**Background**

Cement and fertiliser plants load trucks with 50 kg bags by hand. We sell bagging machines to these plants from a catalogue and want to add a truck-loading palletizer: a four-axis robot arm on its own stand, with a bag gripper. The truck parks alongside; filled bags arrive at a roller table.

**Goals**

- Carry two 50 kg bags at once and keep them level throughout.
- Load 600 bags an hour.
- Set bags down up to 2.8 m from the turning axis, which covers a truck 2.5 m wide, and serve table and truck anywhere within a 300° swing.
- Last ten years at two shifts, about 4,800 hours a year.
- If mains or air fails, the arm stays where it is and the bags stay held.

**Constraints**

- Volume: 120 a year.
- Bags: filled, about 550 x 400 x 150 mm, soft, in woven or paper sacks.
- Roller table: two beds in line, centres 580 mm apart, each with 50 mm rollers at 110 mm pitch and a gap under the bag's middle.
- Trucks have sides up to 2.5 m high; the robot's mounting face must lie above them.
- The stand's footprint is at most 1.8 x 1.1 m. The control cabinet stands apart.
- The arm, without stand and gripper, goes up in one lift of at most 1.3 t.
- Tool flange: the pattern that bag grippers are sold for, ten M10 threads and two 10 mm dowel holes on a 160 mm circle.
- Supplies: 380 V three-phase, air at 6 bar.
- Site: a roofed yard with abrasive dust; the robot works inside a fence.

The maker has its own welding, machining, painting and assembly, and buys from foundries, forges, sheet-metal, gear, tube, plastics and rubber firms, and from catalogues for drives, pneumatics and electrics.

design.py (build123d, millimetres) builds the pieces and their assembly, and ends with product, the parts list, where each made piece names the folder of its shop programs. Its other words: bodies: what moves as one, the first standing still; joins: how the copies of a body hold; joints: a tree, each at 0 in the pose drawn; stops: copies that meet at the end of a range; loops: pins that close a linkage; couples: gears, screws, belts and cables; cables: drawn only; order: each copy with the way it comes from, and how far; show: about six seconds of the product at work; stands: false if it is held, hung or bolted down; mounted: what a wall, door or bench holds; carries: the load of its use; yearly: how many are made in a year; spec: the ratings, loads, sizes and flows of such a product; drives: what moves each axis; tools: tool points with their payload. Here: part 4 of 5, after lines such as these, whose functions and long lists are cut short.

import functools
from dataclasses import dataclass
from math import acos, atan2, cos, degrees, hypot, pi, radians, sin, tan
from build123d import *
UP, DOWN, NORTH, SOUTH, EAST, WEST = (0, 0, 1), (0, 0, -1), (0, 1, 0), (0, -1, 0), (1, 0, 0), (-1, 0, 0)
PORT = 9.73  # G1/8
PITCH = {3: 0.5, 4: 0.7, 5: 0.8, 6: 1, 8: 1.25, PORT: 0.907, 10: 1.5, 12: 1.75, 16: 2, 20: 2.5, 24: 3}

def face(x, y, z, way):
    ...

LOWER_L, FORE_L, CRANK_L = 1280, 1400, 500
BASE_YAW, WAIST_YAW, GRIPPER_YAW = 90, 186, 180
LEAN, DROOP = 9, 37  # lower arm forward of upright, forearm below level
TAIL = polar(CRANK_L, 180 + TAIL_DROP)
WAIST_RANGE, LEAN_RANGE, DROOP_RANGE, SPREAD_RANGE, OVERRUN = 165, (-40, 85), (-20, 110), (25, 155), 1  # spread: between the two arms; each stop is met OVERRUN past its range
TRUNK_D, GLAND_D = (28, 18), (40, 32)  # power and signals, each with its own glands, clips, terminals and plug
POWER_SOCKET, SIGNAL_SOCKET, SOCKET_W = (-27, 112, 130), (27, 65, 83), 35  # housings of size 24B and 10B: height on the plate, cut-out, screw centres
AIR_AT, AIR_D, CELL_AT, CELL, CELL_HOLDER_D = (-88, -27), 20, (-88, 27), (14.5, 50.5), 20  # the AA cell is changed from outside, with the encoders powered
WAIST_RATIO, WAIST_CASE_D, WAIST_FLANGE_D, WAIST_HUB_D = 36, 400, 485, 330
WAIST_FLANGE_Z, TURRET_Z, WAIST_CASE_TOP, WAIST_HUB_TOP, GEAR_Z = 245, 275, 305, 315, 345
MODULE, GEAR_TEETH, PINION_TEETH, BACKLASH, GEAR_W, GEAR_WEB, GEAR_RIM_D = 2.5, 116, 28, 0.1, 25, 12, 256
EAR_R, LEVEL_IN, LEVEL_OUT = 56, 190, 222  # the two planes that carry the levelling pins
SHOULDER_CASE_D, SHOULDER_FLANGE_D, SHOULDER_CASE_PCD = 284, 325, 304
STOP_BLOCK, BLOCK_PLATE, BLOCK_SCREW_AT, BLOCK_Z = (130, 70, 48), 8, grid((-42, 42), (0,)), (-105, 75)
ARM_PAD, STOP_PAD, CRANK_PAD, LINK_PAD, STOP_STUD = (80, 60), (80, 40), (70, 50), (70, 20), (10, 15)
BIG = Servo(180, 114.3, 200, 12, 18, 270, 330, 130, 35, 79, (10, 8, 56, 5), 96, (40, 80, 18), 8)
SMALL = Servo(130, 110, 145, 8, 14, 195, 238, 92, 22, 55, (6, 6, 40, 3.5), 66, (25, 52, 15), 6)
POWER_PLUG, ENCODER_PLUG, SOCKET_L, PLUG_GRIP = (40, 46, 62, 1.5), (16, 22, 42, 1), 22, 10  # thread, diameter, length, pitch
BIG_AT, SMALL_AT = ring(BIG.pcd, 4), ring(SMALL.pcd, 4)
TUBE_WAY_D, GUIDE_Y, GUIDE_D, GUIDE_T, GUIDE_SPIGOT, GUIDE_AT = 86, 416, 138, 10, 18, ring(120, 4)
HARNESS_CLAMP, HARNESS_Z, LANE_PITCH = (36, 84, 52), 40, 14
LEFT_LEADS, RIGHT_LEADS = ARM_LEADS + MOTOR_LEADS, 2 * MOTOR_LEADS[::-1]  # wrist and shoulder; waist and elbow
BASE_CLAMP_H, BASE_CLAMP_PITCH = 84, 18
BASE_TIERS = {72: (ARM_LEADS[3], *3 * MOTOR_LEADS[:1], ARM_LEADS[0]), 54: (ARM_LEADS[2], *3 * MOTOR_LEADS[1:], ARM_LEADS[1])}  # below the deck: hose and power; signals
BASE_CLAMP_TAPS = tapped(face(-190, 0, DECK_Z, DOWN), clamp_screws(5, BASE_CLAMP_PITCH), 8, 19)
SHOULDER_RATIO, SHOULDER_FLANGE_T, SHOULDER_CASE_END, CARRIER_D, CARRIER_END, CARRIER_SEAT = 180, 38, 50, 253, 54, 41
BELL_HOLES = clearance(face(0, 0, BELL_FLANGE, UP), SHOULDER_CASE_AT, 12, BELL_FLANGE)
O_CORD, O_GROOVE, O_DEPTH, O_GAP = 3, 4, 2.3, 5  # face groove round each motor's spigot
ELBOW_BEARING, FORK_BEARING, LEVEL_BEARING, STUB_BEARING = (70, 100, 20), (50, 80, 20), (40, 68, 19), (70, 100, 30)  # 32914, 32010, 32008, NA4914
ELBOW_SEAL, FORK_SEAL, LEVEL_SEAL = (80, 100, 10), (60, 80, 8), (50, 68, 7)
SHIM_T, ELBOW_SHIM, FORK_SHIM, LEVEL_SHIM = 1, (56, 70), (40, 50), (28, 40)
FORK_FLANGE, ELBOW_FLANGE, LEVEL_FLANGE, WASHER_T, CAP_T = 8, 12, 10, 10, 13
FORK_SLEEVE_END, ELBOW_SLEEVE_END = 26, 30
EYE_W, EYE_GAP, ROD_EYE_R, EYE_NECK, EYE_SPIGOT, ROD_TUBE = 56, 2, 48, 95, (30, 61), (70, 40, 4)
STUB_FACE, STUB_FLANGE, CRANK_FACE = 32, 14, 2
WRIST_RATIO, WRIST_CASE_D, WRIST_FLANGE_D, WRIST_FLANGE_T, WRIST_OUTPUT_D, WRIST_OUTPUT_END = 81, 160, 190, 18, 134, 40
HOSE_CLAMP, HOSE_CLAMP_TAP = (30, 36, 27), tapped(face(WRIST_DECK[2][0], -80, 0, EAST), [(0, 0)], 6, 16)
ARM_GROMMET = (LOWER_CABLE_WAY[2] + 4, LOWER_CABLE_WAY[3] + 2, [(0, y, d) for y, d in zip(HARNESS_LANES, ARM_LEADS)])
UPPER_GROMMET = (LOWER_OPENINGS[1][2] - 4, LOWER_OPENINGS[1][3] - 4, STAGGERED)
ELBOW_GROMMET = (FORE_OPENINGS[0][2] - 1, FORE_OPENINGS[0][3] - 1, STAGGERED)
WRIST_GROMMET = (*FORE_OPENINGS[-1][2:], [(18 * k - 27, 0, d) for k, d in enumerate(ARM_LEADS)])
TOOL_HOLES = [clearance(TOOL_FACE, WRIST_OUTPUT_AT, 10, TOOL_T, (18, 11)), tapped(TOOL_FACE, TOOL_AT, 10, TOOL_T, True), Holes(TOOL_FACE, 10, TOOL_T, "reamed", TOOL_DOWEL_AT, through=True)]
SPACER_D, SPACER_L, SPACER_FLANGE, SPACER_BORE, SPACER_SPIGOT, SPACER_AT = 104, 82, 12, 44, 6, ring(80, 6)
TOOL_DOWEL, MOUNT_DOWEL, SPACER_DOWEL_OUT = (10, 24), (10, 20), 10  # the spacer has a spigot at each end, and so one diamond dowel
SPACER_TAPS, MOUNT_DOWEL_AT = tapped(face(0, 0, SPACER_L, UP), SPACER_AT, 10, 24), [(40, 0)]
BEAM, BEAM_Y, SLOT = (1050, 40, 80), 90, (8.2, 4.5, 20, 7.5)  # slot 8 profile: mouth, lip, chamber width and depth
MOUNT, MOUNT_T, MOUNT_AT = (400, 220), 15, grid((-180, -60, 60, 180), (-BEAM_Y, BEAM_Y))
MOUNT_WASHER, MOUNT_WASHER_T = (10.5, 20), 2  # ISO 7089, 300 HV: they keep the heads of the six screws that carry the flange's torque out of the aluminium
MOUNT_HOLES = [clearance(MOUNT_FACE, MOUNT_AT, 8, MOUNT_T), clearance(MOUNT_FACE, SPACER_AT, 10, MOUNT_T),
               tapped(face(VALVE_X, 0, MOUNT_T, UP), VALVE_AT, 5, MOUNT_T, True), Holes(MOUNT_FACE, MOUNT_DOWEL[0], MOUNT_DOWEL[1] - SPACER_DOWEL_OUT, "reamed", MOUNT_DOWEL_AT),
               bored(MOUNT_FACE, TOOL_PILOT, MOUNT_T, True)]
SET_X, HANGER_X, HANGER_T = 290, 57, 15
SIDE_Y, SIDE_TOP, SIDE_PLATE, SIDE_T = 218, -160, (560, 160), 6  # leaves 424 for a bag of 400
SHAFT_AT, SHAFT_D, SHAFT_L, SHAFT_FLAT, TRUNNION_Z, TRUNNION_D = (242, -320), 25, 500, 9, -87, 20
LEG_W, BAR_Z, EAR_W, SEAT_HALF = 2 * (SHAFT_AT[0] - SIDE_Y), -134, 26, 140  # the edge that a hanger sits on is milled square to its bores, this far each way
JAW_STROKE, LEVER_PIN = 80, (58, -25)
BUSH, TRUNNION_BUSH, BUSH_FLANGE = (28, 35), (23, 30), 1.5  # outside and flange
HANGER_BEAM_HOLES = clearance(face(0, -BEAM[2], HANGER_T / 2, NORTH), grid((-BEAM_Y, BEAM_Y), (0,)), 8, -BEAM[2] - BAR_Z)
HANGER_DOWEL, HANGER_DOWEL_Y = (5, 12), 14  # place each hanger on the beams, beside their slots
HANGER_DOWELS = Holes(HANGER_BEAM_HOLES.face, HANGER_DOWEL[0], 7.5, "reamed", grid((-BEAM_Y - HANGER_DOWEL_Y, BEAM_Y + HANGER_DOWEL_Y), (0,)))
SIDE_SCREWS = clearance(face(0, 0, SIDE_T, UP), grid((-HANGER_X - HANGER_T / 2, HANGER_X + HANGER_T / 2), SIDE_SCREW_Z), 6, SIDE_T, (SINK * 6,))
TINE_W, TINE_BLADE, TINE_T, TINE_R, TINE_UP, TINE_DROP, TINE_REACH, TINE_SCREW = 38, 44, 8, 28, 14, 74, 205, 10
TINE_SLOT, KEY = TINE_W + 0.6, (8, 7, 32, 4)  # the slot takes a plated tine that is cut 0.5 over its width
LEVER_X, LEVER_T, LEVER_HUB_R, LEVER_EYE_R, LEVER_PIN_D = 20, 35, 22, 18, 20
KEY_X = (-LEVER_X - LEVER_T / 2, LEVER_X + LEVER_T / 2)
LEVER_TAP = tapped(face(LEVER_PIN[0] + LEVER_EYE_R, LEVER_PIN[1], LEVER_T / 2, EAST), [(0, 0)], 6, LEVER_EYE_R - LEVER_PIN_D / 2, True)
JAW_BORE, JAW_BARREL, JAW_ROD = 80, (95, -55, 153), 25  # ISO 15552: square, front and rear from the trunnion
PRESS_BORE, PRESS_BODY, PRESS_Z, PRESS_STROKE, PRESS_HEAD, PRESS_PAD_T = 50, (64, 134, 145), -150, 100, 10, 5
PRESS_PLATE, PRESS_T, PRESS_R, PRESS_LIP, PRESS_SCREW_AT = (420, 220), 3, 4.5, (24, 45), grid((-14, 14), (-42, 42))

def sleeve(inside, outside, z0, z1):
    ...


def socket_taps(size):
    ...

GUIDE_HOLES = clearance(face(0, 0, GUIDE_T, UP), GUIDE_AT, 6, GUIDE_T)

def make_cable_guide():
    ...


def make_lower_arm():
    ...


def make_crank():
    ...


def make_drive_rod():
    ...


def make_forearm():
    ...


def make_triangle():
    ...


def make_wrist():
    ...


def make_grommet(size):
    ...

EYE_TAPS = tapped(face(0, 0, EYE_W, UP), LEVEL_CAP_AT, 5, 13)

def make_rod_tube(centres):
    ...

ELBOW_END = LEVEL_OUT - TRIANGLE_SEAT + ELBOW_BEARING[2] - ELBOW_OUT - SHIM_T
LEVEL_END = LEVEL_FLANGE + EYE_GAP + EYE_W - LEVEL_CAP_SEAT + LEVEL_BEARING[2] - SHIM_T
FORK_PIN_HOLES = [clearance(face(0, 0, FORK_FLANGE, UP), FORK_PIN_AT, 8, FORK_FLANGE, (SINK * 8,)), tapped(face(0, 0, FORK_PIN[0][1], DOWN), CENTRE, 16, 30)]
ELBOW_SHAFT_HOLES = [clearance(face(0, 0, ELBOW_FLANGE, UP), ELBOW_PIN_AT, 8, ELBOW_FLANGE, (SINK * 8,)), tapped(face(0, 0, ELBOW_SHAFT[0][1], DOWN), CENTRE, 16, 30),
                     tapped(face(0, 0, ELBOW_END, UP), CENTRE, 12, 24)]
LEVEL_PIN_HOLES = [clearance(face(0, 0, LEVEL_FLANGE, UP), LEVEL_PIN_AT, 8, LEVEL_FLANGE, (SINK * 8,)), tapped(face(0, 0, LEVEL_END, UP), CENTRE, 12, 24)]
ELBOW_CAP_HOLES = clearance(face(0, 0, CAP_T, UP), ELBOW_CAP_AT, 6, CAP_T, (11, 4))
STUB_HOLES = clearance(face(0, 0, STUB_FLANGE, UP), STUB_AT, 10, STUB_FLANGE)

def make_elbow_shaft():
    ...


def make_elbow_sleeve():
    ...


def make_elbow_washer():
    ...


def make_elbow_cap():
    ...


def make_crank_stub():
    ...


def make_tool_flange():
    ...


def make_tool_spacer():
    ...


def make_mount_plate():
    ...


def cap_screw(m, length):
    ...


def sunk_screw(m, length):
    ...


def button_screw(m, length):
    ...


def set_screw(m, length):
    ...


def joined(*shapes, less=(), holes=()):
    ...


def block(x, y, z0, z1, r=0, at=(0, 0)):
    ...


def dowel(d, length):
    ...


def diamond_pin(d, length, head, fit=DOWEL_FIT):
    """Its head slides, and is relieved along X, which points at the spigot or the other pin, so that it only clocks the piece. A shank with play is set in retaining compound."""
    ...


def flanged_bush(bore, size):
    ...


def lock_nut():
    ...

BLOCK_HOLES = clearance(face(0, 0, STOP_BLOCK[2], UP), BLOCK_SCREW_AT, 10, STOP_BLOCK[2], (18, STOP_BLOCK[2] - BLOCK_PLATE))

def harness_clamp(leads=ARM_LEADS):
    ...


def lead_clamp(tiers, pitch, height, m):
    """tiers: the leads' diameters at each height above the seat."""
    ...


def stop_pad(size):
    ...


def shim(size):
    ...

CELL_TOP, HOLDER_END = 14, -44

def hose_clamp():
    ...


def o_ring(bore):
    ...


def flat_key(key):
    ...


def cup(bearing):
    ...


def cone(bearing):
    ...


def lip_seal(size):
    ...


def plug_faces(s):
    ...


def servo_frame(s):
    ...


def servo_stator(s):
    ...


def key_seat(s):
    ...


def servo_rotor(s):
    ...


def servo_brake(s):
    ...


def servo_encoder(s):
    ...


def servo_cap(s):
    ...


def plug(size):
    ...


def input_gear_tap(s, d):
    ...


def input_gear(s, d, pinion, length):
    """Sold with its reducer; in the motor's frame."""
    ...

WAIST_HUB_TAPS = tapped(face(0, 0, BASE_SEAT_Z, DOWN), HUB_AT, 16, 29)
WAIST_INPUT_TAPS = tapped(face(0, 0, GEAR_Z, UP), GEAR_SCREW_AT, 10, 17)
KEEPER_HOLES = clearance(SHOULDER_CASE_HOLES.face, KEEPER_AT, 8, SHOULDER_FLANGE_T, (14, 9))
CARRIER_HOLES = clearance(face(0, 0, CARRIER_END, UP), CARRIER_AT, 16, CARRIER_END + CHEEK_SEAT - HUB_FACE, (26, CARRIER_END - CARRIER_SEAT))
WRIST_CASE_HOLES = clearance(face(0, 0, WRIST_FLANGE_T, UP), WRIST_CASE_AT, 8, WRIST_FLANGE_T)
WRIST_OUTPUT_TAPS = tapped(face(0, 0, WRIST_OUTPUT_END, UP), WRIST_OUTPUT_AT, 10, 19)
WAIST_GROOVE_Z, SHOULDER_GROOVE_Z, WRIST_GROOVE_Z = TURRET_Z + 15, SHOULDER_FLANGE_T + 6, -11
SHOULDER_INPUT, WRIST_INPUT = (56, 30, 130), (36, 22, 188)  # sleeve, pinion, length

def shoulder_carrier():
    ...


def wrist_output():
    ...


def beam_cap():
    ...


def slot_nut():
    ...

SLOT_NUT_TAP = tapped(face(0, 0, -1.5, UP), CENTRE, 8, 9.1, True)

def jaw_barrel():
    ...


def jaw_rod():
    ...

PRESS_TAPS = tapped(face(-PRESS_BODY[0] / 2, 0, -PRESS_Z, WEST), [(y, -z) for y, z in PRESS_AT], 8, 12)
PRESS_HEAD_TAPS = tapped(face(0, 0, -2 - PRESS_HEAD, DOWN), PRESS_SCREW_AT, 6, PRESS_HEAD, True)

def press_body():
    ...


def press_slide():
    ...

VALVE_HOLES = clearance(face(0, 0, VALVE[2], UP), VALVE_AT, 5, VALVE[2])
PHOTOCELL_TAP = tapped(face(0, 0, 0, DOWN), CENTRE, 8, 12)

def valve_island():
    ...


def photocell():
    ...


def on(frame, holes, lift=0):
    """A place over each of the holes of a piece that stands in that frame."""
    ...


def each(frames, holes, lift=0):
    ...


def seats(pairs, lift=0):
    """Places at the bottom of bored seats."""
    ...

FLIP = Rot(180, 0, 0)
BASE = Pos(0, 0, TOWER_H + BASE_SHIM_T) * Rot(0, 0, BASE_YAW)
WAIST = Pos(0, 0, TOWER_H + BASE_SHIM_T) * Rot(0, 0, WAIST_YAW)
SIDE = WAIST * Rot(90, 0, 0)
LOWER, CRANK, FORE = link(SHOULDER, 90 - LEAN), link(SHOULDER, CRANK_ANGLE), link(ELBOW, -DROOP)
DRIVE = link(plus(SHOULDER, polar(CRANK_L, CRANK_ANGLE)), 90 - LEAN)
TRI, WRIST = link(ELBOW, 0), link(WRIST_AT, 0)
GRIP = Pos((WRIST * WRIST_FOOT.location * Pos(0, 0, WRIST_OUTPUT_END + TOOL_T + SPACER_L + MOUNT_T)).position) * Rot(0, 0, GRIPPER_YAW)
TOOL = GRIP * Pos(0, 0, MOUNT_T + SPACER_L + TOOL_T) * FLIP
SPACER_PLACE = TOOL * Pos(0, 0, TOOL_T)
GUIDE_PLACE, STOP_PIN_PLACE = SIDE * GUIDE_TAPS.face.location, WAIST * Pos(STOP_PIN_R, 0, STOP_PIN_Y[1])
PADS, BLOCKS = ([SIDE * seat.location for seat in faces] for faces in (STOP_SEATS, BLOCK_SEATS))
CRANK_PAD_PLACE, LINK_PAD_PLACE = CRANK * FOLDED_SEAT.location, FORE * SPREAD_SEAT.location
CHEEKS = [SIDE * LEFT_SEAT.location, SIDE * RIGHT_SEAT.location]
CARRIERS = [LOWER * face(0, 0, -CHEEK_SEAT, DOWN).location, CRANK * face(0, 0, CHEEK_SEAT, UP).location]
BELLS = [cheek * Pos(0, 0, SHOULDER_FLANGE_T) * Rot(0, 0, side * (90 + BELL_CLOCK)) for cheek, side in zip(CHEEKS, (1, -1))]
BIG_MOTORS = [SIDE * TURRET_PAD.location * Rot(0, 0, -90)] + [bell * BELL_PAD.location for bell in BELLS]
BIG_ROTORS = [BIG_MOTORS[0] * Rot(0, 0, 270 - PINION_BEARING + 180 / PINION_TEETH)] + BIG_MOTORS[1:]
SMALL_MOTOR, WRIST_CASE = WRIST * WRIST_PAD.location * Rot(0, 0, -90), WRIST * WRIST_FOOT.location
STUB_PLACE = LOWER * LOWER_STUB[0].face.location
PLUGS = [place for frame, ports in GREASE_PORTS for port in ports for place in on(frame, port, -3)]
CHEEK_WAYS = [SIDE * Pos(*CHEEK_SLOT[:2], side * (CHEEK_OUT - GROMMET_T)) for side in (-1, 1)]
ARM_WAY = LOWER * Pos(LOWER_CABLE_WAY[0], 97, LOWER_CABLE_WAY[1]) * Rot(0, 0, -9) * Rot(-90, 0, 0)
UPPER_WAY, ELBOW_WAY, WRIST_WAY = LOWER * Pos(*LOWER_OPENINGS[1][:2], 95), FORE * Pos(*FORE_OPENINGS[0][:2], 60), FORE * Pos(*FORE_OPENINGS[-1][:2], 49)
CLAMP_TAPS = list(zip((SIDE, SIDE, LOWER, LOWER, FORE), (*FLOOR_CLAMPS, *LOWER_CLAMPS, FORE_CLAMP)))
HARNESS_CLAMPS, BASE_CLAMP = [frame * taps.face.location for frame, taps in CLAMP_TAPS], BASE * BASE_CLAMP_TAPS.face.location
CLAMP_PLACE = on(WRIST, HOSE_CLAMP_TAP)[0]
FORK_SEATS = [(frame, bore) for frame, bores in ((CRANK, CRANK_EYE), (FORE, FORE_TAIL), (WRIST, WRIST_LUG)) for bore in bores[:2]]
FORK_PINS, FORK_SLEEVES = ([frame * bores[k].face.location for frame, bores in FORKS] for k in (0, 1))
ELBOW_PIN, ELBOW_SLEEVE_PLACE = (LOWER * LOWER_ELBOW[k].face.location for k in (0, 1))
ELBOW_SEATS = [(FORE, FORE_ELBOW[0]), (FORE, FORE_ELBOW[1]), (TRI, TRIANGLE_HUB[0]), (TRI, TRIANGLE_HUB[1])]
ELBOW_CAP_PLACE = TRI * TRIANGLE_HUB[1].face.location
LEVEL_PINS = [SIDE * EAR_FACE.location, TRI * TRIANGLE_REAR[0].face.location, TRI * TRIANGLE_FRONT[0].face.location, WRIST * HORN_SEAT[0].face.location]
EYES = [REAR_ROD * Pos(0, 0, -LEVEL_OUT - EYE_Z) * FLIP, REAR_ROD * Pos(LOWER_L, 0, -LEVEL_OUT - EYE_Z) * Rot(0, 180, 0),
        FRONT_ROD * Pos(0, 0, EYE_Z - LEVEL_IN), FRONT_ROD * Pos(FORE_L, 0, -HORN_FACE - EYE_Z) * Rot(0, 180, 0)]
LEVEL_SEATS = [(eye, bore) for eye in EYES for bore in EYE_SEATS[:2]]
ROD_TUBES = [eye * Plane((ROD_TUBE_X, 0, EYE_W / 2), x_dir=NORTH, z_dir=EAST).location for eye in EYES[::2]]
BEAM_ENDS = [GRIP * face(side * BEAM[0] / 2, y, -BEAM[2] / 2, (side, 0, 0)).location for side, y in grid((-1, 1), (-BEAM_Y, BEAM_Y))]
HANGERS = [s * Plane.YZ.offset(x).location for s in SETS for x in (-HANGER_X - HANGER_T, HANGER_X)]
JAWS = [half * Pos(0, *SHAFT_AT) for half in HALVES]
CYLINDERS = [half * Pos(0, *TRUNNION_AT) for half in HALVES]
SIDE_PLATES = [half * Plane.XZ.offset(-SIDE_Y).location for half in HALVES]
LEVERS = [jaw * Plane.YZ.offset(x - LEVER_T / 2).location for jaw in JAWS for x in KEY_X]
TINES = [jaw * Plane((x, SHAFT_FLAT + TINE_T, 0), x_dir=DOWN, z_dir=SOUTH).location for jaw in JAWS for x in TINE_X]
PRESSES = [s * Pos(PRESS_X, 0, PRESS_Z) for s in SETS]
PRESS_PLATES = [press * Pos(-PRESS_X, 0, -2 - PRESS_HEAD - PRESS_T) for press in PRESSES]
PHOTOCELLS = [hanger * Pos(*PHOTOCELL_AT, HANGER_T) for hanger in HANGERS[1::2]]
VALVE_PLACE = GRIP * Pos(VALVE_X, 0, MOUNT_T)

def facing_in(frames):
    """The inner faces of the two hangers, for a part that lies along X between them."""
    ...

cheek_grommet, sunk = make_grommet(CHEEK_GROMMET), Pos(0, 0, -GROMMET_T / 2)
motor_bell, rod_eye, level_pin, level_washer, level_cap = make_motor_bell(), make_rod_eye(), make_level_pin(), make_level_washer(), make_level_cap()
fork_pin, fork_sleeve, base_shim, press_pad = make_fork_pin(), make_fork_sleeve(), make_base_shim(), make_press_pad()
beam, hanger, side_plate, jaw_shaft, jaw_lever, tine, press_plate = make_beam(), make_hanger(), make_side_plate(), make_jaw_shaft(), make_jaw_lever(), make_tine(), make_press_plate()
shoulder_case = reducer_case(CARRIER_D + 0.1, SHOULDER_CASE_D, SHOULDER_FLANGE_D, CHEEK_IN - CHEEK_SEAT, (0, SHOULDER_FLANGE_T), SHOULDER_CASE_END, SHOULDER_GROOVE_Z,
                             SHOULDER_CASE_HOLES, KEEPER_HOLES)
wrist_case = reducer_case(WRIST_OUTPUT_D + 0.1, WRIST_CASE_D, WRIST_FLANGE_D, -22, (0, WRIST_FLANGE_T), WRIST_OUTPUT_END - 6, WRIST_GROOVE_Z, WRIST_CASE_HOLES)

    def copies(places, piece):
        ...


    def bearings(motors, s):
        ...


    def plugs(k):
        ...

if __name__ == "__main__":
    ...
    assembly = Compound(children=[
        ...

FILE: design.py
        GUIDE_PLACE * Pos(0, 0, -GUIDE_SPIGOT - ELBOW_SEAL[2]) * lip_seal(ELBOW_SEAL),  # Tube seal-1
        GUIDE_PLACE * make_cable_guide(),  # Cable guide-1
        *copies(on(GUIDE_PLACE, GUIDE_HOLES), button_screw(6, 20)),  # Guide screw
        PADS[0] * stop_pad(ARM_PAD),  # Arm pad-1
        PADS[1] * stop_pad(STOP_PAD),  # Stop pad-1
        CRANK_PAD_PLACE * stop_pad(CRANK_PAD),  # Crank pad-1
        LINK_PAD_PLACE * stop_pad(LINK_PAD),  # Link pad-1
        *copies(BLOCKS, joined(block(*STOP_BLOCK[:2], 0, STOP_BLOCK[2], 4), holes=[BLOCK_HOLES])),  # Stop block
        *copies(each(BLOCKS, BLOCK_HOLES, -BLOCK_HOLES.head[1]), cap_screw(10, 25)),  # Stop block screw
        *copies(PLUGS, set_screw(PORT, 8)),  # Grease plug
        *copies([place * sunk for place in CHEEK_WAYS], cheek_grommet),  # Cheek grommet

        *copies(CHEEKS, shoulder_case),  # Shoulder reducer case
        *copies(CARRIERS, shoulder_carrier()),  # Shoulder reducer output
        *copies(BIG_ROTORS[1:], input_gear(BIG, *SHOULDER_INPUT)),  # Shoulder input gear
        *copies([cheek * Pos(0, 0, SHOULDER_GROOVE_Z) for cheek in CHEEKS], o_ring(SHOULDER_CASE_D - 5)),  # Shoulder reducer O-ring
        *copies(each(CHEEKS, KEEPER_HOLES, -KEEPER_HOLES.head[1]), cap_screw(8, 45)),  # Keeper screw
        *copies(each(CARRIERS, CARRIER_HOLES, CARRIER_SEAT - CARRIER_END), cap_screw(16, 120)),  # Carrier screw
        *copies(BELLS, motor_bell),  # Motor bell
        *copies(each(BELLS, BELL_HOLES), cap_screw(12, 90)),  # Bell screw
        *copies(BIG_MOTORS, servo_frame(BIG)),  # Main motor frame
        *copies(BIG_MOTORS, servo_stator(BIG)),  # Main motor stator
        *copies(BIG_ROTORS, servo_rotor(BIG)),  # Main motor rotor
        *bearings(BIG_MOTORS, BIG),  # Main motor bearing
        *copies(BIG_MOTORS, servo_brake(BIG)),  # Main motor brake
        *copies(BIG_MOTORS, servo_encoder(BIG)),  # Main motor encoder
        *copies(BIG_MOTORS, servo_cap(BIG)),  # Main motor cap
        *copies([rotor * key_seat(BIG) for rotor in BIG_ROTORS], flat_key(BIG.key)),  # Main motor key
        *copies(each(BIG_ROTORS, input_gear_tap(BIG, BIG.shaft), 10), set_screw(8, 10)),  # Main set screw
        *copies([motor * Pos(0, 0, -O_DEPTH / 2) for motor in BIG_MOTORS], o_ring(125)),  # Main motor O-ring
        *copies([motor * Pos(x, y, BIG.flange) for motor in BIG_MOTORS for x, y in BIG_AT], cap_screw(12, 35)),  # Main motor screw
        *copies(plugs(0), plug(POWER_PLUG)),  # Power plug
        *copies(plugs(1), plug(ENCODER_PLUG)),  # Encoder plug

        LOWER * make_lower_arm(),  # Lower arm-1
        STUB_PLACE * make_crank_stub(),  # Crank stub-1
        *copies(on(STUB_PLACE, STUB_HOLES), cap_screw(10, 30)),  # Stub screw
        CRANK * Pos(0, 0, CRANK_FACE) * sleeve(STUB_BEARING[0], 80, 0, STUB_BEARING[2]),  # Stub bearing inner-1
        CRANK * Pos(0, 0, CRANK_FACE) * sleeve(80.05, STUB_BEARING[1], 0, STUB_BEARING[2]),  # Stub bearing outer-1
        CRANK * make_crank(),  # Crank-1
        DRIVE * make_drive_rod(),  # Drive rod-1
        FORE * make_forearm(),  # Forearm-1
        TRI * make_triangle(),  # Triangle-1
        WRIST * make_wrist(),  # Wrist-1
        ARM_WAY * sunk * make_grommet(ARM_GROMMET),  # Arm grommet-1
        UPPER_WAY * sunk * make_grommet(UPPER_GROMMET),  # Upper grommet-1
        ELBOW_WAY * sunk * make_grommet(ELBOW_GROMMET),  # Elbow grommet-1
        WRIST_WAY * sunk * make_grommet(WRIST_GROMMET),  # Wrist grommet-1
        CLAMP_PLACE * hose_clamp(),  # Hose clamp-1
        CLAMP_PLACE * Pos(0, 0, HOSE_CLAMP[2]) * cap_screw(6, 40),  # Hose clamp screw-1
        HARNESS_CLAMPS[0] * harness_clamp(LEFT_LEADS),  # Left floor clamp-1
        HARNESS_CLAMPS[1] * harness_clamp(RIGHT_LEADS),  # Right floor clamp-1
        *copies(HARNESS_CLAMPS[2:], harness_clamp()),  # Harness clamp
        *copies([place for frame, taps in CLAMP_TAPS for place in on(frame, taps, HARNESS_CLAMP[2])], cap_screw(6, 65)),  # Harness clamp screw
        BASE_CLAMP * lead_clamp(BASE_TIERS, BASE_CLAMP_PITCH, BASE_CLAMP_H, 8),  # Base clamp-1
        *copies(on(BASE, BASE_CLAMP_TAPS, BASE_CLAMP_H), cap_screw(8, 100)),  # Base clamp screw

        ELBOW_PIN * make_elbow_shaft(),  # Elbow shaft-1
        ELBOW_SLEEVE_PLACE * make_elbow_sleeve(),  # Elbow sleeve-1
        *copies(on(ELBOW_PIN, ELBOW_SHAFT_HOLES[0]), sunk_screw(8, 25)),  # Elbow shaft screw
        *copies(seats(ELBOW_SEATS), cup(ELBOW_BEARING)),  # Elbow cup
        *copies(seats(ELBOW_SEATS), cone(ELBOW_BEARING)),  # Elbow cone
        *copies(seats(ELBOW_SEATS[:3], ELBOW_BEARING[2] + 1), lip_seal(ELBOW_SEAL)),  # Elbow seal
        *copies([ELBOW_SLEEVE_PLACE * Pos(0, 0, -ELBOW_SLEEVE_END - SHIM_T), ELBOW_PIN * Pos(0, 0, ELBOW_END)], shim(ELBOW_SHIM)),  # Elbow shim
        ELBOW_PIN * Pos(0, 0, ELBOW_END + SHIM_T) * make_elbow_washer(),  # Elbow washer-1
        ELBOW_CAP_PLACE * make_elbow_cap(),  # Elbow cap-1
        *copies(on(ELBOW_CAP_PLACE, ELBOW_CAP_HOLES, -4), cap_screw(6, 20)),  # Elbow cap screw
        *copies(FORK_PINS, fork_pin),  # Fork pin
        *copies(FORK_SLEEVES, fork_sleeve),  # Fork sleeve
        *copies([place * Pos(0, 0, -FORK_SLEEVE_END - SHIM_T) for place in FORK_SLEEVES], shim(FORK_SHIM)),  # Fork shim
        *copies(each(FORK_PINS, FORK_PIN_HOLES[0]), sunk_screw(8, 25)),  # Fork pin screw
        *copies([place * Pos(0, 0, 10 - FORK_SLEEVE_END) for place in FORK_SLEEVES] + [ELBOW_SLEEVE_PLACE * Pos(0, 0, 10 - ELBOW_SLEEVE_END)], cap_screw(16, 35)),  # Sleeve screw
        *copies(seats(FORK_SEATS), cup(FORK_BEARING)),  # Fork cup
        *copies(seats(FORK_SEATS), cone(FORK_BEARING)),  # Fork cone
        *copies(seats(FORK_SEATS, FORK_BEARING[2] + 1), lip_seal(FORK_SEAL)),  # Fork seal
        *copies(EYES, rod_eye),  # Rod eye
        ROD_TUBES[0] * make_rod_tube(LOWER_L),  # Rear rod tube-1
        ROD_TUBES[1] * make_rod_tube(FORE_L),  # Front rod tube-1
        *copies(LEVEL_PINS, level_pin),  # Level pin
        *copies(each(LEVEL_PINS, LEVEL_PIN_HOLES[0]), sunk_screw(8, 25)),  # Level pin screw
        *copies(seats(LEVEL_SEATS), cup(LEVEL_BEARING)),  # Level cup
        *copies(seats(LEVEL_SEATS), cone(LEVEL_BEARING)),  # Level cone
        *copies(seats(LEVEL_SEATS[::2], LEVEL_BEARING[2] + 1), lip_seal(LEVEL_SEAL)),  # Level seal
        *copies([pin * Pos(0, 0, LEVEL_END) for pin in LEVEL_PINS], shim(LEVEL_SHIM)),  # Level shim
        *copies([pin * Pos(0, 0, LEVEL_END + SHIM_T) for pin in LEVEL_PINS], level_washer),  # Level washer
        *copies([pin * Pos(0, 0, LEVEL_END + SHIM_T + WASHER_T) for pin in LEVEL_PINS] + [ELBOW_PIN * Pos(0, 0, ELBOW_END + SHIM_T + WASHER_T)], sunk_screw(12, 30)),  # Washer screw
        *copies([eye * Pos(0, 0, EYE_W) for eye in EYES], level_cap),  # Level cap
        *copies(each(EYES, EYE_TAPS, CAP_T - 4), cap_screw(5, 20)),  # Level cap screw

        SMALL_MOTOR * servo_frame(SMALL),  # Wrist motor frame-1
        SMALL_MOTOR * servo_stator(SMALL),  # Wrist motor stator-1
        SMALL_MOTOR * servo_rotor(SMALL),  # Wrist motor rotor-1
        *bearings([SMALL_MOTOR], SMALL),  # Wrist motor bearing
        SMALL_MOTOR * servo_brake(SMALL),  # Wrist motor brake-1
        SMALL_MOTOR * servo_encoder(SMALL),  # Wrist motor encoder-1
        SMALL_MOTOR * servo_cap(SMALL),  # Wrist motor cap-1
        SMALL_MOTOR * key_seat(SMALL) * flat_key(SMALL.key),  # Wrist motor key-1
        on(SMALL_MOTOR, input_gear_tap(SMALL, SMALL.shaft), 6)[0] * set_screw(6, 6),  # Wrist set screw-1
        SMALL_MOTOR * Pos(0, 0, -O_DEPTH / 2) * o_ring(121),  # Wrist motor O-ring-1
        *copies([SMALL_MOTOR * Pos(x, y, SMALL.flange) for x, y in SMALL_AT], cap_screw(8, 30)),  # Wrist motor screw
        SMALL_MOTOR * input_gear(SMALL, *WRIST_INPUT),  # Wrist input gear-1
        WRIST_CASE * wrist_case,  # Wrist reducer case-1

        TOOL * Pos(0, 0, -WRIST_OUTPUT_END) * wrist_output(),  # Wrist reducer output-1
        WRIST_CASE * Pos(0, 0, WRIST_GROOVE_Z) * o_ring(WRIST_CASE_D - 5),  # Wrist reducer O-ring-1
        *copies(on(WRIST_CASE, WRIST_CASE_HOLES), cap_screw(8, 35)),  # Wrist case screw
        TOOL * make_tool_flange(),  # Tool flange-1
        *copies(on(TOOL, TOOL_HOLES[0], -TOOL_HOLES[0].head[1]), cap_screw(10, 25)),  # Flange screw
        on(TOOL, TOOL_HOLES[2], SPACER_DOWEL_OUT - TOOL_DOWEL[1])[0] * diamond_pin(*TOOL_DOWEL, SPACER_DOWEL_OUT),  # Tool dowel-1
        SPACER_PLACE * make_tool_spacer(),  # Tool spacer-1
        *copies(on(TOOL, TOOL_HOLES[1], SPACER_FLANGE), cap_screw(10, 30)),  # Spacer screw

        GRIP * make_mount_plate(),  # Mount plate-1
        seats([(GRIP, MOUNT_HOLES[3])])[0] * diamond_pin(*MOUNT_DOWEL, SPACER_DOWEL_OUT),  # Mount dowel-1
        *copies(on(SPACER_PLACE, SPACER_TAPS, MOUNT_T), sleeve(*MOUNT_WASHER, 0, MOUNT_WASHER_T)),  # Mount washer
        *copies(on(SPACER_PLACE, SPACER_TAPS, MOUNT_T + MOUNT_WASHER_T), cap_screw(10, 35)),  # Mount screw
        *copies([GRIP * Rot(0, 0, turn) * Pos(0, BEAM_Y, -BEAM[2] / 2) for turn in (180, 0)], beam),  # Beam
        *copies(BEAM_ENDS, beam_cap()),  # Beam cap
        *copies(on(GRIP, MOUNT_HOLES[0]), cap_screw(8, 25)),  # Beam screw
        *copies(on(GRIP, MOUNT_HOLES[0], -MOUNT_T) + [place * Rot(0, 180, 90) for place in each(HANGERS, HANGER_BEAM_HOLES)], slot_nut()),  # Slot nut
        VALVE_PLACE * valve_island(),  # Valve island-1
        *copies(on(VALVE_PLACE, VALVE_HOLES), cap_screw(5, 60)),  # Valve screw
        *copies(HANGERS, hanger),  # Hanger
        *copies(each(HANGERS, HANGER_DOWELS, -HANGER_DOWELS.depth), dowel(*HANGER_DOWEL)),  # Hanger dowel
        *copies([place * FLIP for place in each(HANGERS, HANGER_BEAM_HOLES, -HANGER_BEAM_HOLES.depth)], cap_screw(8, 65)),  # Hanger screw
        *copies(facing_in(JAWS), flanged_bush(SHAFT_D, BUSH)),  # Shaft bush
        *copies(facing_in(CYLINDERS), flanged_bush(TRUNNION_D, TRUNNION_BUSH)),  # Trunnion bush
        *copies(SIDE_PLATES, side_plate),  # Side plate
        *copies(each(SIDE_PLATES, SIDE_SCREWS), sunk_screw(6, 65)),  # Side plate screw
        *copies([place * FLIP for place in each(SIDE_PLATES, SIDE_SCREWS, -SIDE_T - LEG_W)], lock_nut()),  # Side plate nut
        *copies([jaw * Rot(-90, 0, 0) for jaw in JAWS], jaw_shaft),  # Jaw shaft
        *copies([jaw * face(x, SHAFT_D / 2 - KEY[3], 0, NORTH).location for jaw in JAWS for x in KEY_X], flat_key(KEY)),  # Lever key
        *copies(LEVERS, jaw_lever),  # Jaw lever
        *copies([jaw * face(-50, *LEVER_PIN, EAST).location for jaw in JAWS], dowel(LEVER_PIN_D, 100)),  # Lever pin
        *copies(each(LEVERS, LEVER_TAP), set_screw(6, 8)),  # Lever set screw
        *copies(TINES, tine),  # Tine
        *copies([place * FLIP for place in TINES], cap_screw(TINE_SCREW, 25)),  # Tine screw
        *copies(CYLINDERS, jaw_barrel()),  # Jaw cylinder
        *copies(CYLINDERS, jaw_rod()),  # Jaw piston
        *copies(PRESSES, press_body()),  # Press cylinder
        *copies(PRESSES, press_slide()),  # Press piston
        *copies(each(PRESSES, PRESS_TAPS, HANGER_T), cap_screw(8, 25)),  # Press screw
        *copies(PRESS_PLATES, press_plate),  # Press plate
        *copies([plate * Pos(0, 0, -PRESS_PAD_T) for plate in PRESS_PLATES], press_pad),  # Press pad
        *copies(each(PRESSES, PRESS_HEAD_TAPS, PRESS_T), button_screw(6, 12)),  # Press plate screw
        *copies(PHOTOCELLS, photocell()),  # Photocell
        *copies(each(PHOTOCELLS, PHOTOCELL_TAP, HANGER_T), cap_screw(8, 25)),  # Photocell screw
    ])


# ================================================================ the product
YELLOW, PALE, BARE, BLACK, MOTOR_GREY = "#f8dc12 paint", "#d3dee6 paint", "clear anodised aluminium", "black plastic", "#6f6a78 paint"
IRON, STEEL, PIN_STEEL, ALLOY = "ductile iron", "mild steel S235", "alloy steel 42CrMo4", "aluminium 6061-T6"


def made(material, finish, *names):
    return {name: {"folder": name.lower().replace(" ", "_"), "material": material, "finish": finish} for name in names}


def standard(size, *names, finish="zinc steel"):
    return {name: {"bought": size, "finish": finish} for name in names}


def unit(name, parts):
    """The parts of one bought unit: (finish, material, grams) or (finish, material, grams, threads)."""
    return {part: {"bought": name, "finish": finish, "material": material, "grams": grams, **({"threads": threads[0]} if threads else {})}
            for part, (finish, material, grams, *threads) in parts.items()}


def thread(male, d, pitch, place, z0, z1):
    return [{"male": male, "d": d, "pitch": pitch, "from": tuple((place * Pos(0, 0, z0)).position), "to": tuple((place * Pos(0, 0, z1)).position)}]


def servo(prefix, name, s, grams):
    power, encoder = (thread(True, size[0], size[3], plane.location, 0, -PLUG_GRIP - 2) for size, plane in zip((POWER_PLUG, ENCODER_PLUG), plug_faces(s)))
    parts = {"frame": (MOTOR_GREY, "aluminium", power), "stator": ("copper", "steel"), "rotor": ("steel", "steel"), "bearing": ("steel", "steel"), "brake": ("blackened steel", "steel"),
             "encoder": (BLACK, "plastic"), "cap": ("#b4adba paint", "aluminium", encoder), "key": ("steel", "steel")}
    return unit(name, {f"{prefix} {part}": (finish, material, g, *threads) for (part, (finish, material, *threads)), g in zip(parts.items(), grams)})


def tapered(prefix, name, grams):
    return unit(f"tapered roller bearing {name}", {f"{prefix} cup": ("steel", "steel", grams[0]), f"{prefix} cone": ("steel", "steel", grams[1])})


def seal(size, *names):
    return unit("radial shaft seal %dx%dx%d NBR, with dust lip" % size, {name: ("black rubber", "rubber NBR", size[0] // 2) for name in names})


RUBBER, HERE = ("black rubber", "rubber NBR"), Location()
PAD_STUD = thread(True, STOP_STUD[0], PITCH[STOP_STUD[0]], HERE, 0, -STOP_STUD[1])
PIECES = {
    **made(STEEL, PALE, "Upright leg", "Raked leg", *[f"Side rail {k}" for k in "ABCDE"], "Cross rail", "Foot", "Gusset", "Top plate", "Bearer"),
    **made("steel DC01", "#e6ecef paint", "Box tray", "Box hood"),
    **made(IRON, YELLOW, "Base", "Turret", "Motor bell", "Lower arm", "Crank", "Drive rod"),
    **made("aluminium A356", YELLOW, "Forearm", "Triangle", "Wrist"),  # what rides on the lower arm is light, as it has no balancer; supplied in T6
    **made("steel DC01", YELLOW, "Connector plate"),
    **made("FR4", "green", "Battery board"),
    **made("steel C45", "blackened steel", "Cable tube", "Crank stub", "Elbow washer", "Level washer"),
    **made("steel C45", "zinc steel", "Tool flange"),
    **made(PIN_STEEL, "steel", "Centre gear", "Waist pinion"),
    **made(PIN_STEEL, YELLOW, "Elbow shaft", "Elbow sleeve", "Fork pin", "Fork sleeve", "Level pin"),
    **made("steel C45", YELLOW, "Elbow cap", "Level cap"),
    **made("structural steel S355", YELLOW, "Rod eye", "Rear rod tube", "Front rod tube"),
    **made(ALLOY, BARE, "Tool spacer", "Mount plate", "Hanger", "Jaw lever", "Side plate", "Cable guide"),
    **made("aluminium 6063-T6", BARE, "Beam"),
    **made("aluminium 5052-H32", BARE, "Press plate"),
    **made(PIN_STEEL, "nickel", "Jaw shaft"), **made("wear steel 450 HB", "zinc steel", "Tine"),
    **made("rubber NBR", "black rubber", "Cheek grommet", "Arm grommet", "Elbow grommet", "Wrist grommet", "Upper grommet"),
    **made("steel DC01", "#e6ecef paint", "Box cover", "Floor cover"), **made("foam", "black rubber", "Box gasket"), **made("stainless steel 304", "stainless steel", "Base shim"),
    **made("structural steel S355", YELLOW, "Stop pin"), **made("rubber NR", "#c8c8c4 rubber", "Press pad"),
    # Screws are of class 12.9 in iron and steel, 8.8 in the aluminium links and stainless on the gripper, but for the tine and mount screws of 10.9, all set with medium thread locker
    **standard("ISO4762 M3x6", "Board screw"), **standard("ISO4762 M4x10", "Socket screw"), **standard("ISO4762 M5x20", "Level cap screw"), **standard("ISO4762 M5x60", "Valve screw"),
    **standard("ISO4762 M5x10", "Box screw"), **standard("ISO4762 M6x10", "Earth screw"), **standard("ISO4762 M6x12", "Plate screw", "Clip screw", "Floor cover screw"),
    **standard("ISO4762 M6x20", "Tube screw", "Elbow cap screw"), **standard("ISO4762 M6x40", "Hose clamp screw"), **standard("ISO4762 M6x65", "Harness clamp screw", "Air unit screw"),
    **standard("ISO4762 M8x25", "Beam screw", "Press screw", "Photocell screw"), **standard("ISO4762 M8x30", "Wrist motor screw"),
    **standard("ISO4762 M8x35", "Wrist case screw"), **standard("ISO4762 M8x45", "Keeper screw"), **standard("ISO4762 M8x100", "Base clamp screw"), **standard("ISO4762 M8x65", "Hanger screw"),
    **standard("ISO4762 M10x25", "Gear screw", "Flange screw", "Stop block screw", "Tine screw"), **standard("ISO4762 M10x30", "Stub screw", "Spacer screw"),
    **standard("ISO4762 M10x35", "Mount screw"), **standard("ISO4762 M12x35", "Main motor screw"), **standard("ISO4762 M12x50", "Waist case screw"),
    **standard("ISO4762 M12x90", "Bell screw"), **standard("ISO4762 M16x35", "Sleeve screw"),
    **standard("ISO4762 M16x60", "Waist hub screw"), **standard("ISO4762 M16x120", "Carrier screw"),
    **standard("ISO10642 M6x65", "Side plate screw"), **standard("ISO10642 M8x25", "Fork pin screw", "Elbow shaft screw", "Level pin screw"),
    **standard("ISO10642 M12x30", "Washer screw"), **standard("ISO7380 M5x12", "Hood screw"), **standard("ISO7380 M6x12", "Press plate screw"), **standard("ISO7380 M6x20", "Guide screw"),
    **standard("ISO4026 M8x10", "Main set screw"), **standard("ISO4026 M6x6", "Wrist set screw"), **standard("ISO4026 M6x8", "Lever set screw"), **standard("ISO4026 M10x16", "Buffer screw"),
    **standard("ISO7040 M6", "Side plate nut", "Earth nut", "Rail nut"), **standard("STUD M6x12", "Earth stud", "Rail stud"), **standard("ISO2338 5x12", "Hanger dowel"),
    **standard("ISO4017 M24x65", "Base bolt"), **standard("ISO7089 M24", "Base washer"), **standard("ISO7089 M10", "Mount washer"),
    **standard("CLINCH M5", "Clinch nut"), **standard("STANDOFF M3x8", "Standoff"),
    **standard("ISO2338 16x50", "Base pin"), **standard("ISO2338 20x100", "Lever pin"),
    **standard("ORING 125x3", "Main motor O-ring", finish="black rubber"), **standard("ORING 121x3", "Wrist motor O-ring", finish="black rubber"),
    **standard("ORING 92x3", "Tube O-ring", finish="black rubber"),
    **{name: part for prefix, size, grams in (("Elbow", ELBOW_SHIM, 11), ("Fork", FORK_SHIM, 6), ("Level", LEVEL_SHIM, 5))
       for name, part in unit("pack of shim rings DIN 988 %dx%d, in steps of 0.05" % size, {f"{prefix} shim": ("steel", "steel", grams)}).items()},
    **unit("taper plug DIN 906 R1/8, with sealant", {"Grease plug": ("zinc steel", "steel", 3, thread(True, PORT, PITCH[PORT], HERE, 0, -8))}),
    **unit("diamond locating pin 16x50", {"Diamond pin": ("steel", "steel", 55)}),
    **unit("hardened diamond locating pin 10x20, shank u6, head 6 long", {"Hub dowel": ("steel", "steel", 11)}),
    **unit("hardened diamond locating pin 10x24, shank u6, head 10 long", {"Tool dowel": ("steel", "steel", 12)}),
    **unit("hardened diamond locating pin 10x20, shank u6, head 10 long", {"Mount dowel": ("steel", "steel", 10)}),
    **servo("Main motor", "AC servo motor 380 V 5.5 kW 35 N m, 87 N m peak, to 3000 r/min, 180 flange, IP65, with 24 V brake of 72 N m and multi-turn encoder", BIG, (7300, 12500, 8000, 370, 3200, 200, 500, 35)),
    **servo("Wrist motor", "AC servo motor 380 V 1.8 kW 11.5 N m, 29 N m peak, to 4000 r/min, 130 flange, IP65, with 24 V brake of 19 N m and multi-turn encoder", SMALL, (2300, 2900, 2000, 130, 1200, 200, 200, 11)),
    **unit("hollow cycloidal reducer, size 400C, 36:1, 3920 N m", {
        "Waist reducer case": (YELLOW, "steel", 48000), "Waist reducer hub": ("steel", "steel", 76000, WAIST_HUB_TAPS.threads()),
        "Waist reducer input": ("steel", "steel", 7000, WAIST_INPUT_TAPS.threads()), "Waist reducer O-ring": (*RUBBER, 11)}),
    **unit("two-stage cycloidal reducer, size 500N, 180:1, 4900 N m, ordered with four counterbored holes in its flange", {
        "Shoulder reducer case": (YELLOW, "steel", 15000), "Shoulder reducer output": ("steel", "steel", 41000),
        "Shoulder input gear": ("steel", "steel", 1200, input_gear_tap(BIG, SHOULDER_INPUT[0]).threads()), "Shoulder reducer O-ring": (*RUBBER, 8)}),
    **unit("two-stage cycloidal reducer, size 80N, 81:1, 784 N m", {
        "Wrist reducer case": (YELLOW, "steel", 3100), "Wrist reducer output": ("steel", "steel", 6200, WRIST_OUTPUT_TAPS.threads()),
        "Wrist input gear": ("steel", "steel", 700, input_gear_tap(SMALL, WRIST_INPUT[0]).threads()), "Wrist reducer O-ring": (*RUBBER, 4)}),
    **tapered("Elbow", "32914 70x100x20", (150, 340)), **tapered("Fork", "32010 50x80x20", (120, 250)), **tapered("Level", "32008 40x68x19", (90, 190)),
    **unit("sealed needle roller bearing RNA4914 80x100x30", {"Stub bearing outer": ("steel", "steel", 470)}),
    **unit("needle bearing inner ring IR 70x80x30, for C4 clearance", {"Stub bearing inner": ("steel", "steel", 270)}),
    **seal(ELBOW_SEAL, "Elbow seal", "Tube seal"), **seal(FORK_SEAL, "Fork seal"), **seal(LEVEL_SEAL, "Level seal"),
    **unit("polyurethane buffer sleeve 50x70x45", {"Stop buffer": ("#e0b020 plastic", "polyurethane", 105)}),
    **unit("polyurethane stop pad 80x60 on a steel plate with an M10 stud", {"Arm pad": ("#e0b020 plastic", "polyurethane", 480, PAD_STUD)}),
    **unit("polyurethane stop pad 80x40 on a steel plate with an M10 stud", {"Stop pad": ("#e0b020 plastic", "polyurethane", 360, PAD_STUD)}),
    **unit("polyurethane stop pad 70x50 on a steel plate with an M10 stud", {"Crank pad": ("#e0b020 plastic", "polyurethane", 320, PAD_STUD)}),
    **unit("polyurethane stop pad 70x20 on a steel plate with an M10 stud", {"Link pad": ("#e0b020 plastic", "polyurethane", 180, PAD_STUD)}),
    **unit("polyurethane stop block 130x70x40, bonded on an 8 mm steel plate that the screws clamp", {"Stop block": ("#e0b020 plastic", "polyurethane", 980)}),
    **unit("keyed power and brake plug M40, with 4 contacts of 70 A and 2 of 20 A", {"Power plug": (BLACK, "plastic", 260, thread(False, POWER_PLUG[0], POWER_PLUG[3], HERE, -PLUG_GRIP, 0))}),
    **unit("keyed encoder plug M16, 8 pole", {"Encoder plug": (BLACK, "plastic", 40, thread(False, ENCODER_PLUG[0], ENCODER_PLUG[3], HERE, -PLUG_GRIP, 0))}),
    **unit("keyed heavy-duty connector, size 24B, with 9 power contacts of 70 A, 3 of 40 A for the wrist, earth and an M40 gland", {
        "Harness socket": ("#8a8d90 paint", "aluminium", 450, socket_taps(POWER_SOCKET).threads()), "Harness plug": ("#8a8d90 paint", "aluminium", 560)}),
    **unit("keyed and screened heavy-duty connector, size 10B, with 42 signal contacts of 10 A and an M32 gland", {
        "Signal socket": ("#8a8d90 paint", "aluminium", 240, socket_taps(SIGNAL_SOCKET).threads()), "Signal plug": ("#8a8d90 paint", "aluminium", 300)}),
    **unit("cable gland M40x1.5", {"Gland": (BLACK, "plastic", 60, thread(True, GLAND_D[0], 1.5, HERE, 0, -12))}),
    **unit("gland lock nut M40x1.5", {"Gland nut": (BLACK, "plastic", 10, thread(False, GLAND_D[0], 1.5, HERE, 0, -6))}),
    **unit("cable gland M32x1.5", {"Signal gland": (BLACK, "plastic", 40, thread(True, GLAND_D[1], 1.5, HERE, 0, -12))}),
    **unit("gland lock nut M32x1.5", {"Signal gland nut": (BLACK, "plastic", 8, thread(False, GLAND_D[1], 1.5, HERE, 0, -6))}),
    **unit("sealed panel holder for one AA cell, with nut and sprung screw cap", {
        "Cell holder": (BLACK, "plastic", 12, thread(True, CELL_HOLDER_D, 1, HERE, 0, -12) + thread(True, CELL_HOLDER_D, 1, HERE, 3, 11)),
        "Cell holder nut": (BLACK, "plastic", 2, thread(False, CELL_HOLDER_D, 1, HERE, 0, -5)), "Cell holder cap": (BLACK, "plastic", 5, thread(False, CELL_HOLDER_D, 1, HERE, 3, CELL_TOP))}),
    **unit("primary cell ER14505 3.6 V, size AA", {"Backup cell": ("#5a3d8a plastic", "steel", 18)}),
    **unit("air service unit G3/8: lockable shut-off valve, filter regulator and two-channel 24 V safety dump valve with soft start", {"Air unit": ("#8a8d90 paint", "aluminium", 1900)}),
    **unit("bulkhead push-in fitting M20x1.5 for 10 mm hose", {"Air inlet": ("nickel", "brass", 60, thread(True, AIR_D, 1.5, HERE, 0, -12))}),
    **unit("bulkhead lock nut M20x1.5", {"Air inlet nut": ("nickel", "brass", 10, thread(False, AIR_D, 1.5, HERE, 0, -6))}),
    **unit("crimp ring terminal M6 for 6 mm2", {"Earth lug": ("zinc steel", "copper", 3)}),
    **unit("rubber-lined P-clip DIN 3016 28x20", {"Cable clip": ("zinc steel", "steel", 25)}), **unit("rubber-lined P-clip DIN 3016 18x20", {"Signal clip": ("zinc steel", "steel", 20)}),
    **unit("two-piece strain relief clamp for four cables of 7 to 11 mm, on a riser, with steel cover plate", {"Harness clamp": (BLACK, "PA6", 170)}),
    **unit("two-piece strain relief clamp for six cables of 7 to 14 mm, on a riser, with steel cover plate", {"Left floor clamp": (BLACK, "PA6", 220)}),
    **unit("two-piece strain relief clamp for four cables of 7 to 14 mm, on a riser, with steel cover plate", {"Right floor clamp": (BLACK, "PA6", 165)}),
    **unit("stacked strain relief clamp for two rows of five cables of 7 to 14 mm, on a riser, with steel cover plate", {"Base clamp": (BLACK, "PA6", 380)}),
    **unit("two-piece twin clamp DIN 3015-3 for 8 and 10 mm, with steel cover plate", {"Hose clamp": (BLACK, "PA6", 45)}),
    **unit("DIN rail TS 35x7.5, 430 long", {"Terminal rail": ("zinc steel", "steel", 150)}),
    **unit("strip of 16 clip-on terminal blocks, 800 V 57 A: 12 for the phases and 4 for earth, with end clamps", {"Terminal blocks": ("grey plastic", "plastic", 480)}),
    **unit("strip of 26 clip-on terminal blocks for signals: 21 two-tier and 5 screen clamps, with end clamps", {"Signal terminals": ("grey plastic", "plastic", 420)}),
    **unit("self-adhesive closed-cell foam sealing strip 16x18, cut to length", {"Base gasket": ("black rubber", "foam", 12)}),
    **unit("ribbed plug for square tube 40x40x5", {"Tube plug": (BLACK, "LDPE", 10)}),
    **unit("T-slot nut M8 for slot 8, with a spring ball that keeps it where it is set", {"Slot nut": ("zinc steel", "steel", 15, SLOT_NUT_TAP.threads())}),
    **unit("end cap for 40x80 slot 8 profile, light grey, with a plug for its hollow", {"Beam cap": ("#c9cdd0 plastic", "PA6", 19)}),
    **unit("flanged plain bush 25x28x16.5, PTFE-lined", {"Shaft bush": ("bronze", "bronze", 18)}),
    **unit("flanged plain bush 20x23x16.5, PTFE-lined", {"Trunnion bush": ("bronze", "bronze", 15)}),
    **unit("parallel key DIN 6885 A 8x7x32", {"Lever key": ("steel", "steel", 13)}),
    **unit("pneumatic cylinder ISO 15552 80x80, 6 bar, with trunnion, rod eye and its spacers, an end lock of 3450 N at full extension, two position switches, "
           "and on each port a throttle and pilot check with a bleed button", {
        "Jaw cylinder": (BARE, "aluminium", 4000), "Jaw piston": ("chrome", "steel", 1450)}),
    **unit("guided pneumatic cylinder 50x100, run at 5 bar, with position switch, and on each port a throttle and pilot check with a bleed button", {
        "Press cylinder": (BARE, "aluminium", 3200, PRESS_TAPS.threads()), "Press piston": ("chrome", "steel", 1900, PRESS_HEAD_TAPS.threads())}),
    **unit("valve island 24 V, three 5/2 valves, a regulator for the presses, pressure switch and 16 inputs", {"Valve island": ("#55525c plastic", "aluminium", 1100)}),
    **unit("photocell 24 V on its bracket", {"Photocell": (BLACK, "plastic", 50, PHOTOCELL_TAP.threads())}),
}


def N(name, *numbers):
    """Copies by their numbers; a range stands for its members."""
    return [f"{name}-{k}" for n in numbers or (1,) for k in (n if isinstance(n, range) else (n,))]


def batch(name, size, k=0):
    """The k-th set of size copies, counted from 0."""
    return N(name, range(size * k + 1, size * (k + 1) + 1))


def one(*names, k=1):
    return [f"{name}-{k}" for name in names]


def point(frame, *at):
    return tuple((frame * Pos(*at)).position) if at else tuple(frame.position)


def way(frame, direction=UP):
    return tuple((frame * Pos(*direction)).position - frame.position)


def motor_parts(prefix, k):
    """The standing parts of a motor."""
    return one(*[f"{prefix} {part}" for part in ("frame", "stator", "brake", "encoder", "cap")], k=k) + batch(f"{prefix} bearing", 2, k - 1)


def fork_pin_parts(k):
    return one("Fork pin", "Fork sleeve", "Fork shim", "Sleeve screw", k=k + 1) + batch("Fork pin screw", 4, k) + batch("Fork cone", 2, k)


def fork_lug_parts(k):
    return batch("Fork cup", 2, k) + batch("Fork seal", 2, k)


def level_pin_parts(k):
    return one("Level pin", "Level shim", "Level washer", "Washer screw", k=k + 1) + batch("Level pin screw", 4, k) + batch("Level cone", 2, k)


def eye_parts(k):
    return one("Rod eye", "Level seal", "Level cap", k=k + 1) + batch("Level cup", 2, k) + batch("Level cap screw", 4, k)


def clamp_parts(k):
    return [(one("Left floor clamp", "Right floor clamp") + batch("Harness clamp", 3))[k]] + batch("Harness clamp screw", 2, k)


JAW_NAMES = ["front left", "front right", "rear left", "rear right"]
SET_NAMES = ["front", "rear"]
BODIES = {
    "frame": [],
    "turret": one("Turret", "Waist reducer case", "Waist reducer O-ring", "Tube seal", "Cable guide", "Stop pin", "Stop buffer", "Buffer screw") + batch("Waist case screw", 24)
    + batch("Guide screw", 4) + one("Arm pad", "Stop pad") + batch("Stop block", 2) + batch("Stop block screw", 4) + batch("Cheek grommet", 2) + clamp_parts(0) + clamp_parts(1)
    + [c for k in (1, 2) for c in one("Shoulder reducer case", "Shoulder reducer O-ring", "Motor bell", k=k)] + batch("Keeper screw", 8) + batch("Bell screw", 32) + batch("Grease plug", 6)
    + [c for k in (1, 2, 3) for c in motor_parts("Main motor", k) + one("Main motor O-ring", "Power plug", "Encoder plug", k=k)] + batch("Main motor screw", 12) + level_pin_parts(0),
    "centre gear": one("Centre gear", "Waist reducer input") + batch("Gear screw", 6),
    "waist rotor": one("Main motor rotor", "Main motor key", "Main set screw", "Waist pinion"),
    "shoulder rotor": one("Main motor rotor", "Main motor key", "Main set screw", k=2) + N("Shoulder input gear"),
    "elbow rotor": one("Main motor rotor", "Main motor key", "Main set screw", k=3) + N("Shoulder input gear", 2),
    "lower arm": one("Lower arm", "Shoulder reducer output", "Crank stub", "Stub bearing inner", "Elbow shaft", "Elbow sleeve", "Elbow washer", "Arm grommet") + batch("Carrier screw", 12)
    + batch("Stub screw", 6) + batch("Elbow shaft screw", 6) + batch("Elbow cone", 4) + N("Sleeve screw", 4) + N("Washer screw", 5) + batch("Elbow shim", 2)
    + N("Hub dowel", 2) + N("Grease plug", 10) + N("Upper grommet") + clamp_parts(2) + clamp_parts(3),
    "crank": one("Crank", "Stub bearing outer", "Crank pad") + N("Hub dowel", 3) + N("Grease plug", 11) + N("Shoulder reducer output", 2) + batch("Carrier screw", 12, 1) + fork_lug_parts(0),
    "drive rod": N("Drive rod") + fork_pin_parts(0) + fork_pin_parts(1),
    "forearm": one("Forearm", "Elbow grommet", "Wrist grommet") + batch("Elbow cup", 2) + batch("Elbow seal", 2) + fork_lug_parts(1) + fork_pin_parts(2) + N("Link pad") + clamp_parts(4),
    "triangle": one("Triangle", "Elbow cap") + batch("Elbow cup", 2, 1) + N("Elbow seal", 3) + batch("Elbow cap screw", 4) + level_pin_parts(1) + level_pin_parts(2),
    "rear rod": N("Rear rod tube") + eye_parts(0) + eye_parts(1),
    "front rod": N("Front rod tube") + eye_parts(2) + eye_parts(3),
    "wrist": one("Wrist", "Wrist motor O-ring", "Wrist reducer case", "Wrist reducer O-ring", "Hose clamp", "Hose clamp screw") + motor_parts("Wrist motor", 1) + one("Power plug", "Encoder plug", k=4)
    + batch("Wrist motor screw", 4) + batch("Wrist case screw", 12) + N("Grease plug", 7, 8) + fork_lug_parts(2) + level_pin_parts(3),
    "wrist rotor": one("Wrist motor rotor", "Wrist motor key", "Wrist set screw", "Wrist input gear"),
    "gripper": one("Wrist reducer output", "Tool flange", "Tool spacer", "Mount plate", "Valve island") + N("Hub dowel", 4) + N("Grease plug", 12) + [c for name, count in (
        ("Flange screw", 6), ("Tool dowel", 1), ("Spacer screw", 10), ("Mount screw", 6), ("Beam", 2), ("Beam cap", 4), ("Beam screw", 8), ("Slot nut", 16), ("Valve screw", 4), ("Hanger", 4),
        ("Hanger screw", 8), ("Shaft bush", 8), ("Trunnion bush", 8), ("Side plate", 4), ("Side plate screw", 16), ("Side plate nut", 16), ("Press cylinder", 2),
        ("Press screw", 8), ("Mount dowel", 1), ("Mount washer", 6), ("Hanger dowel", 8), ("Photocell", 2), ("Photocell screw", 2)) for c in batch(name, count)],
    **{f"{name} jaw": one("Jaw shaft", "Lever pin", k=k + 1) + [c for part in ("Lever key", "Jaw lever", "Lever set screw") for c in batch(part, 2, k)]
       + batch("Tine", 5, k) + batch("Tine screw", 5, k) for k, name in enumerate(JAW_NAMES)},
    **{f"{name} cylinder": N("Jaw cylinder", k + 1) for k, name in enumerate(JAW_NAMES)},
    **{f"{name} piston": N("Jaw piston", k + 1) for k, name in enumerate(JAW_NAMES)},
    **{f"{name} press": one("Press piston", "Press plate", "Press pad", k=k + 1) + batch("Press plate screw", 4, k) for k, name in enumerate(SET_NAMES)},
}

PITCH_AXIS = way(SIDE, DOWN)  # a positive turn leans the lower arm forward and lowers the forearm
WAIST_NOW = WAIST_YAW - BASE_YAW


def joint(name, on_body, moves, place, axis=PITCH_AXIS, kind="hinge", **more):
    return {"name": name, "type": kind, "on": on_body, "moves": moves, "at": point(place), "axis": axis, **more}


# The controller keeps the arms 25 to 155 degrees apart, with crank pad and link pad behind it, and keeps the gripper off turret and tower.
JOINTS = [
    joint("waist", "frame", "turret", WAIST * Pos(0, 0, WAIST_FLANGE_Z), UP, range=[-WAIST_RANGE - WAIST_NOW, WAIST_RANGE - WAIST_NOW]),
    joint("shoulder", "turret", "lower arm", CARRIERS[0], range=[end - LEAN for end in LEAN_RANGE], after={"elbow": 22 - DROOP}),
    joint("elbow", "turret", "crank", CARRIERS[1], range=[end - DROOP for end in DROOP_RANGE], after={"shoulder": 45 - LEAN}),
    joint("flange", "wrist", "gripper", WRIST_CASE, UP, range=[-180 + WAIST_YAW - GRIPPER_YAW, 180 + WAIST_YAW - GRIPPER_YAW]),
    joint("elbow pivot", "lower arm", "forearm", FORE),
    joint("crank pin", "crank", "drive rod", DRIVE),
    joint("triangle pivot", "lower arm", "triangle", TRI * Pos(0, 0, -LEVEL_IN)),
    joint("rear rod pin", "turret", "rear rod", EYES[0] * Pos(0, 0, EYE_W / 2)),
    joint("front rod pin", "triangle", "front rod", EYES[2] * Pos(0, 0, EYE_W / 2)),
    joint("wrist pivot", "forearm", "wrist", WRIST),
    joint("centre gear", "turret", "centre gear", WAIST * Pos(0, 0, WAIST_HUB_TOP), UP),
    joint("waist rotor", "turret", "waist rotor", BIG_MOTORS[0], UP),
    joint("shoulder rotor", "turret", "shoulder rotor", BIG_MOTORS[1]),
    joint("elbow rotor", "turret", "elbow rotor", BIG_MOTORS[2]),
    joint("wrist rotor", "wrist", "wrist rotor", SMALL_MOTOR, UP),
    *[j for name, jaw, cylinder in zip(JAW_NAMES, JAWS, CYLINDERS) for j in (
        joint(f"{name} jaw", "gripper", f"{name} jaw", jaw, way(jaw, EAST)),
        joint(f"{name} trunnion", "gripper", f"{name} cylinder", cylinder, way(jaw, EAST)),
        joint(f"{name} stroke", f"{name} cylinder", f"{name} piston", cylinder, UP, "slide", range=[0, JAW_STROKE]))],
    *[joint(f"{name} press", "gripper", f"{name} press", press, DOWN, "slide", range=[0, PRESS_STROKE]) for name, press in zip(SET_NAMES, PRESSES)],
]
LOOPS = [
    {"between": ["drive rod", "forearm"], "at": point(FORE, *TAIL), "axis": PITCH_AXIS},
    {"between": ["rear rod", "triangle"], "at": point(EYES[1], 0, 0, EYE_W / 2), "axis": PITCH_AXIS},
    {"between": ["front rod", "wrist"], "at": point(EYES[3], 0, 0, EYE_W / 2), "axis": PITCH_AXIS},
    *[{"between": [f"{name} piston", f"{name} jaw"], "at": point(jaw, 0, *LEVER_PIN), "axis": way(jaw, EAST)} for name, jaw in zip(JAW_NAMES, JAWS)],
]
COUPLES = [
    {"follows": "centre gear", "drive": "waist", "ratio": WAIST_RATIO, "between": one("Waist reducer input", "Waist reducer hub"), "unit": True},
    {"follows": "waist rotor", "drive": "centre gear", "ratio": -GEAR_TEETH / PINION_TEETH, "between": one("Waist pinion", "Centre gear")},
    {"follows": "shoulder rotor", "drive": "shoulder", "ratio": SHOULDER_RATIO, "between": one("Shoulder input gear", "Shoulder reducer output"), "unit": True},
    {"follows": "elbow rotor", "drive": "elbow", "ratio": SHOULDER_RATIO, "between": one("Shoulder input gear", "Shoulder reducer output", k=2), "unit": True},
    {"follows": "wrist rotor", "drive": "flange", "ratio": WRIST_RATIO, "between": one("Wrist input gear", "Wrist reducer output"), "unit": True},
]
AIR, PRESS_AIR = 0.6, 0.5  # MPa
JAW_FORCE, PRESS_FORCE = round(AIR * pi * JAW_BORE**2 / 4), round(PRESS_AIR * pi * PRESS_BORE**2 / 4)  # pushing; they pull 10 and 16% less
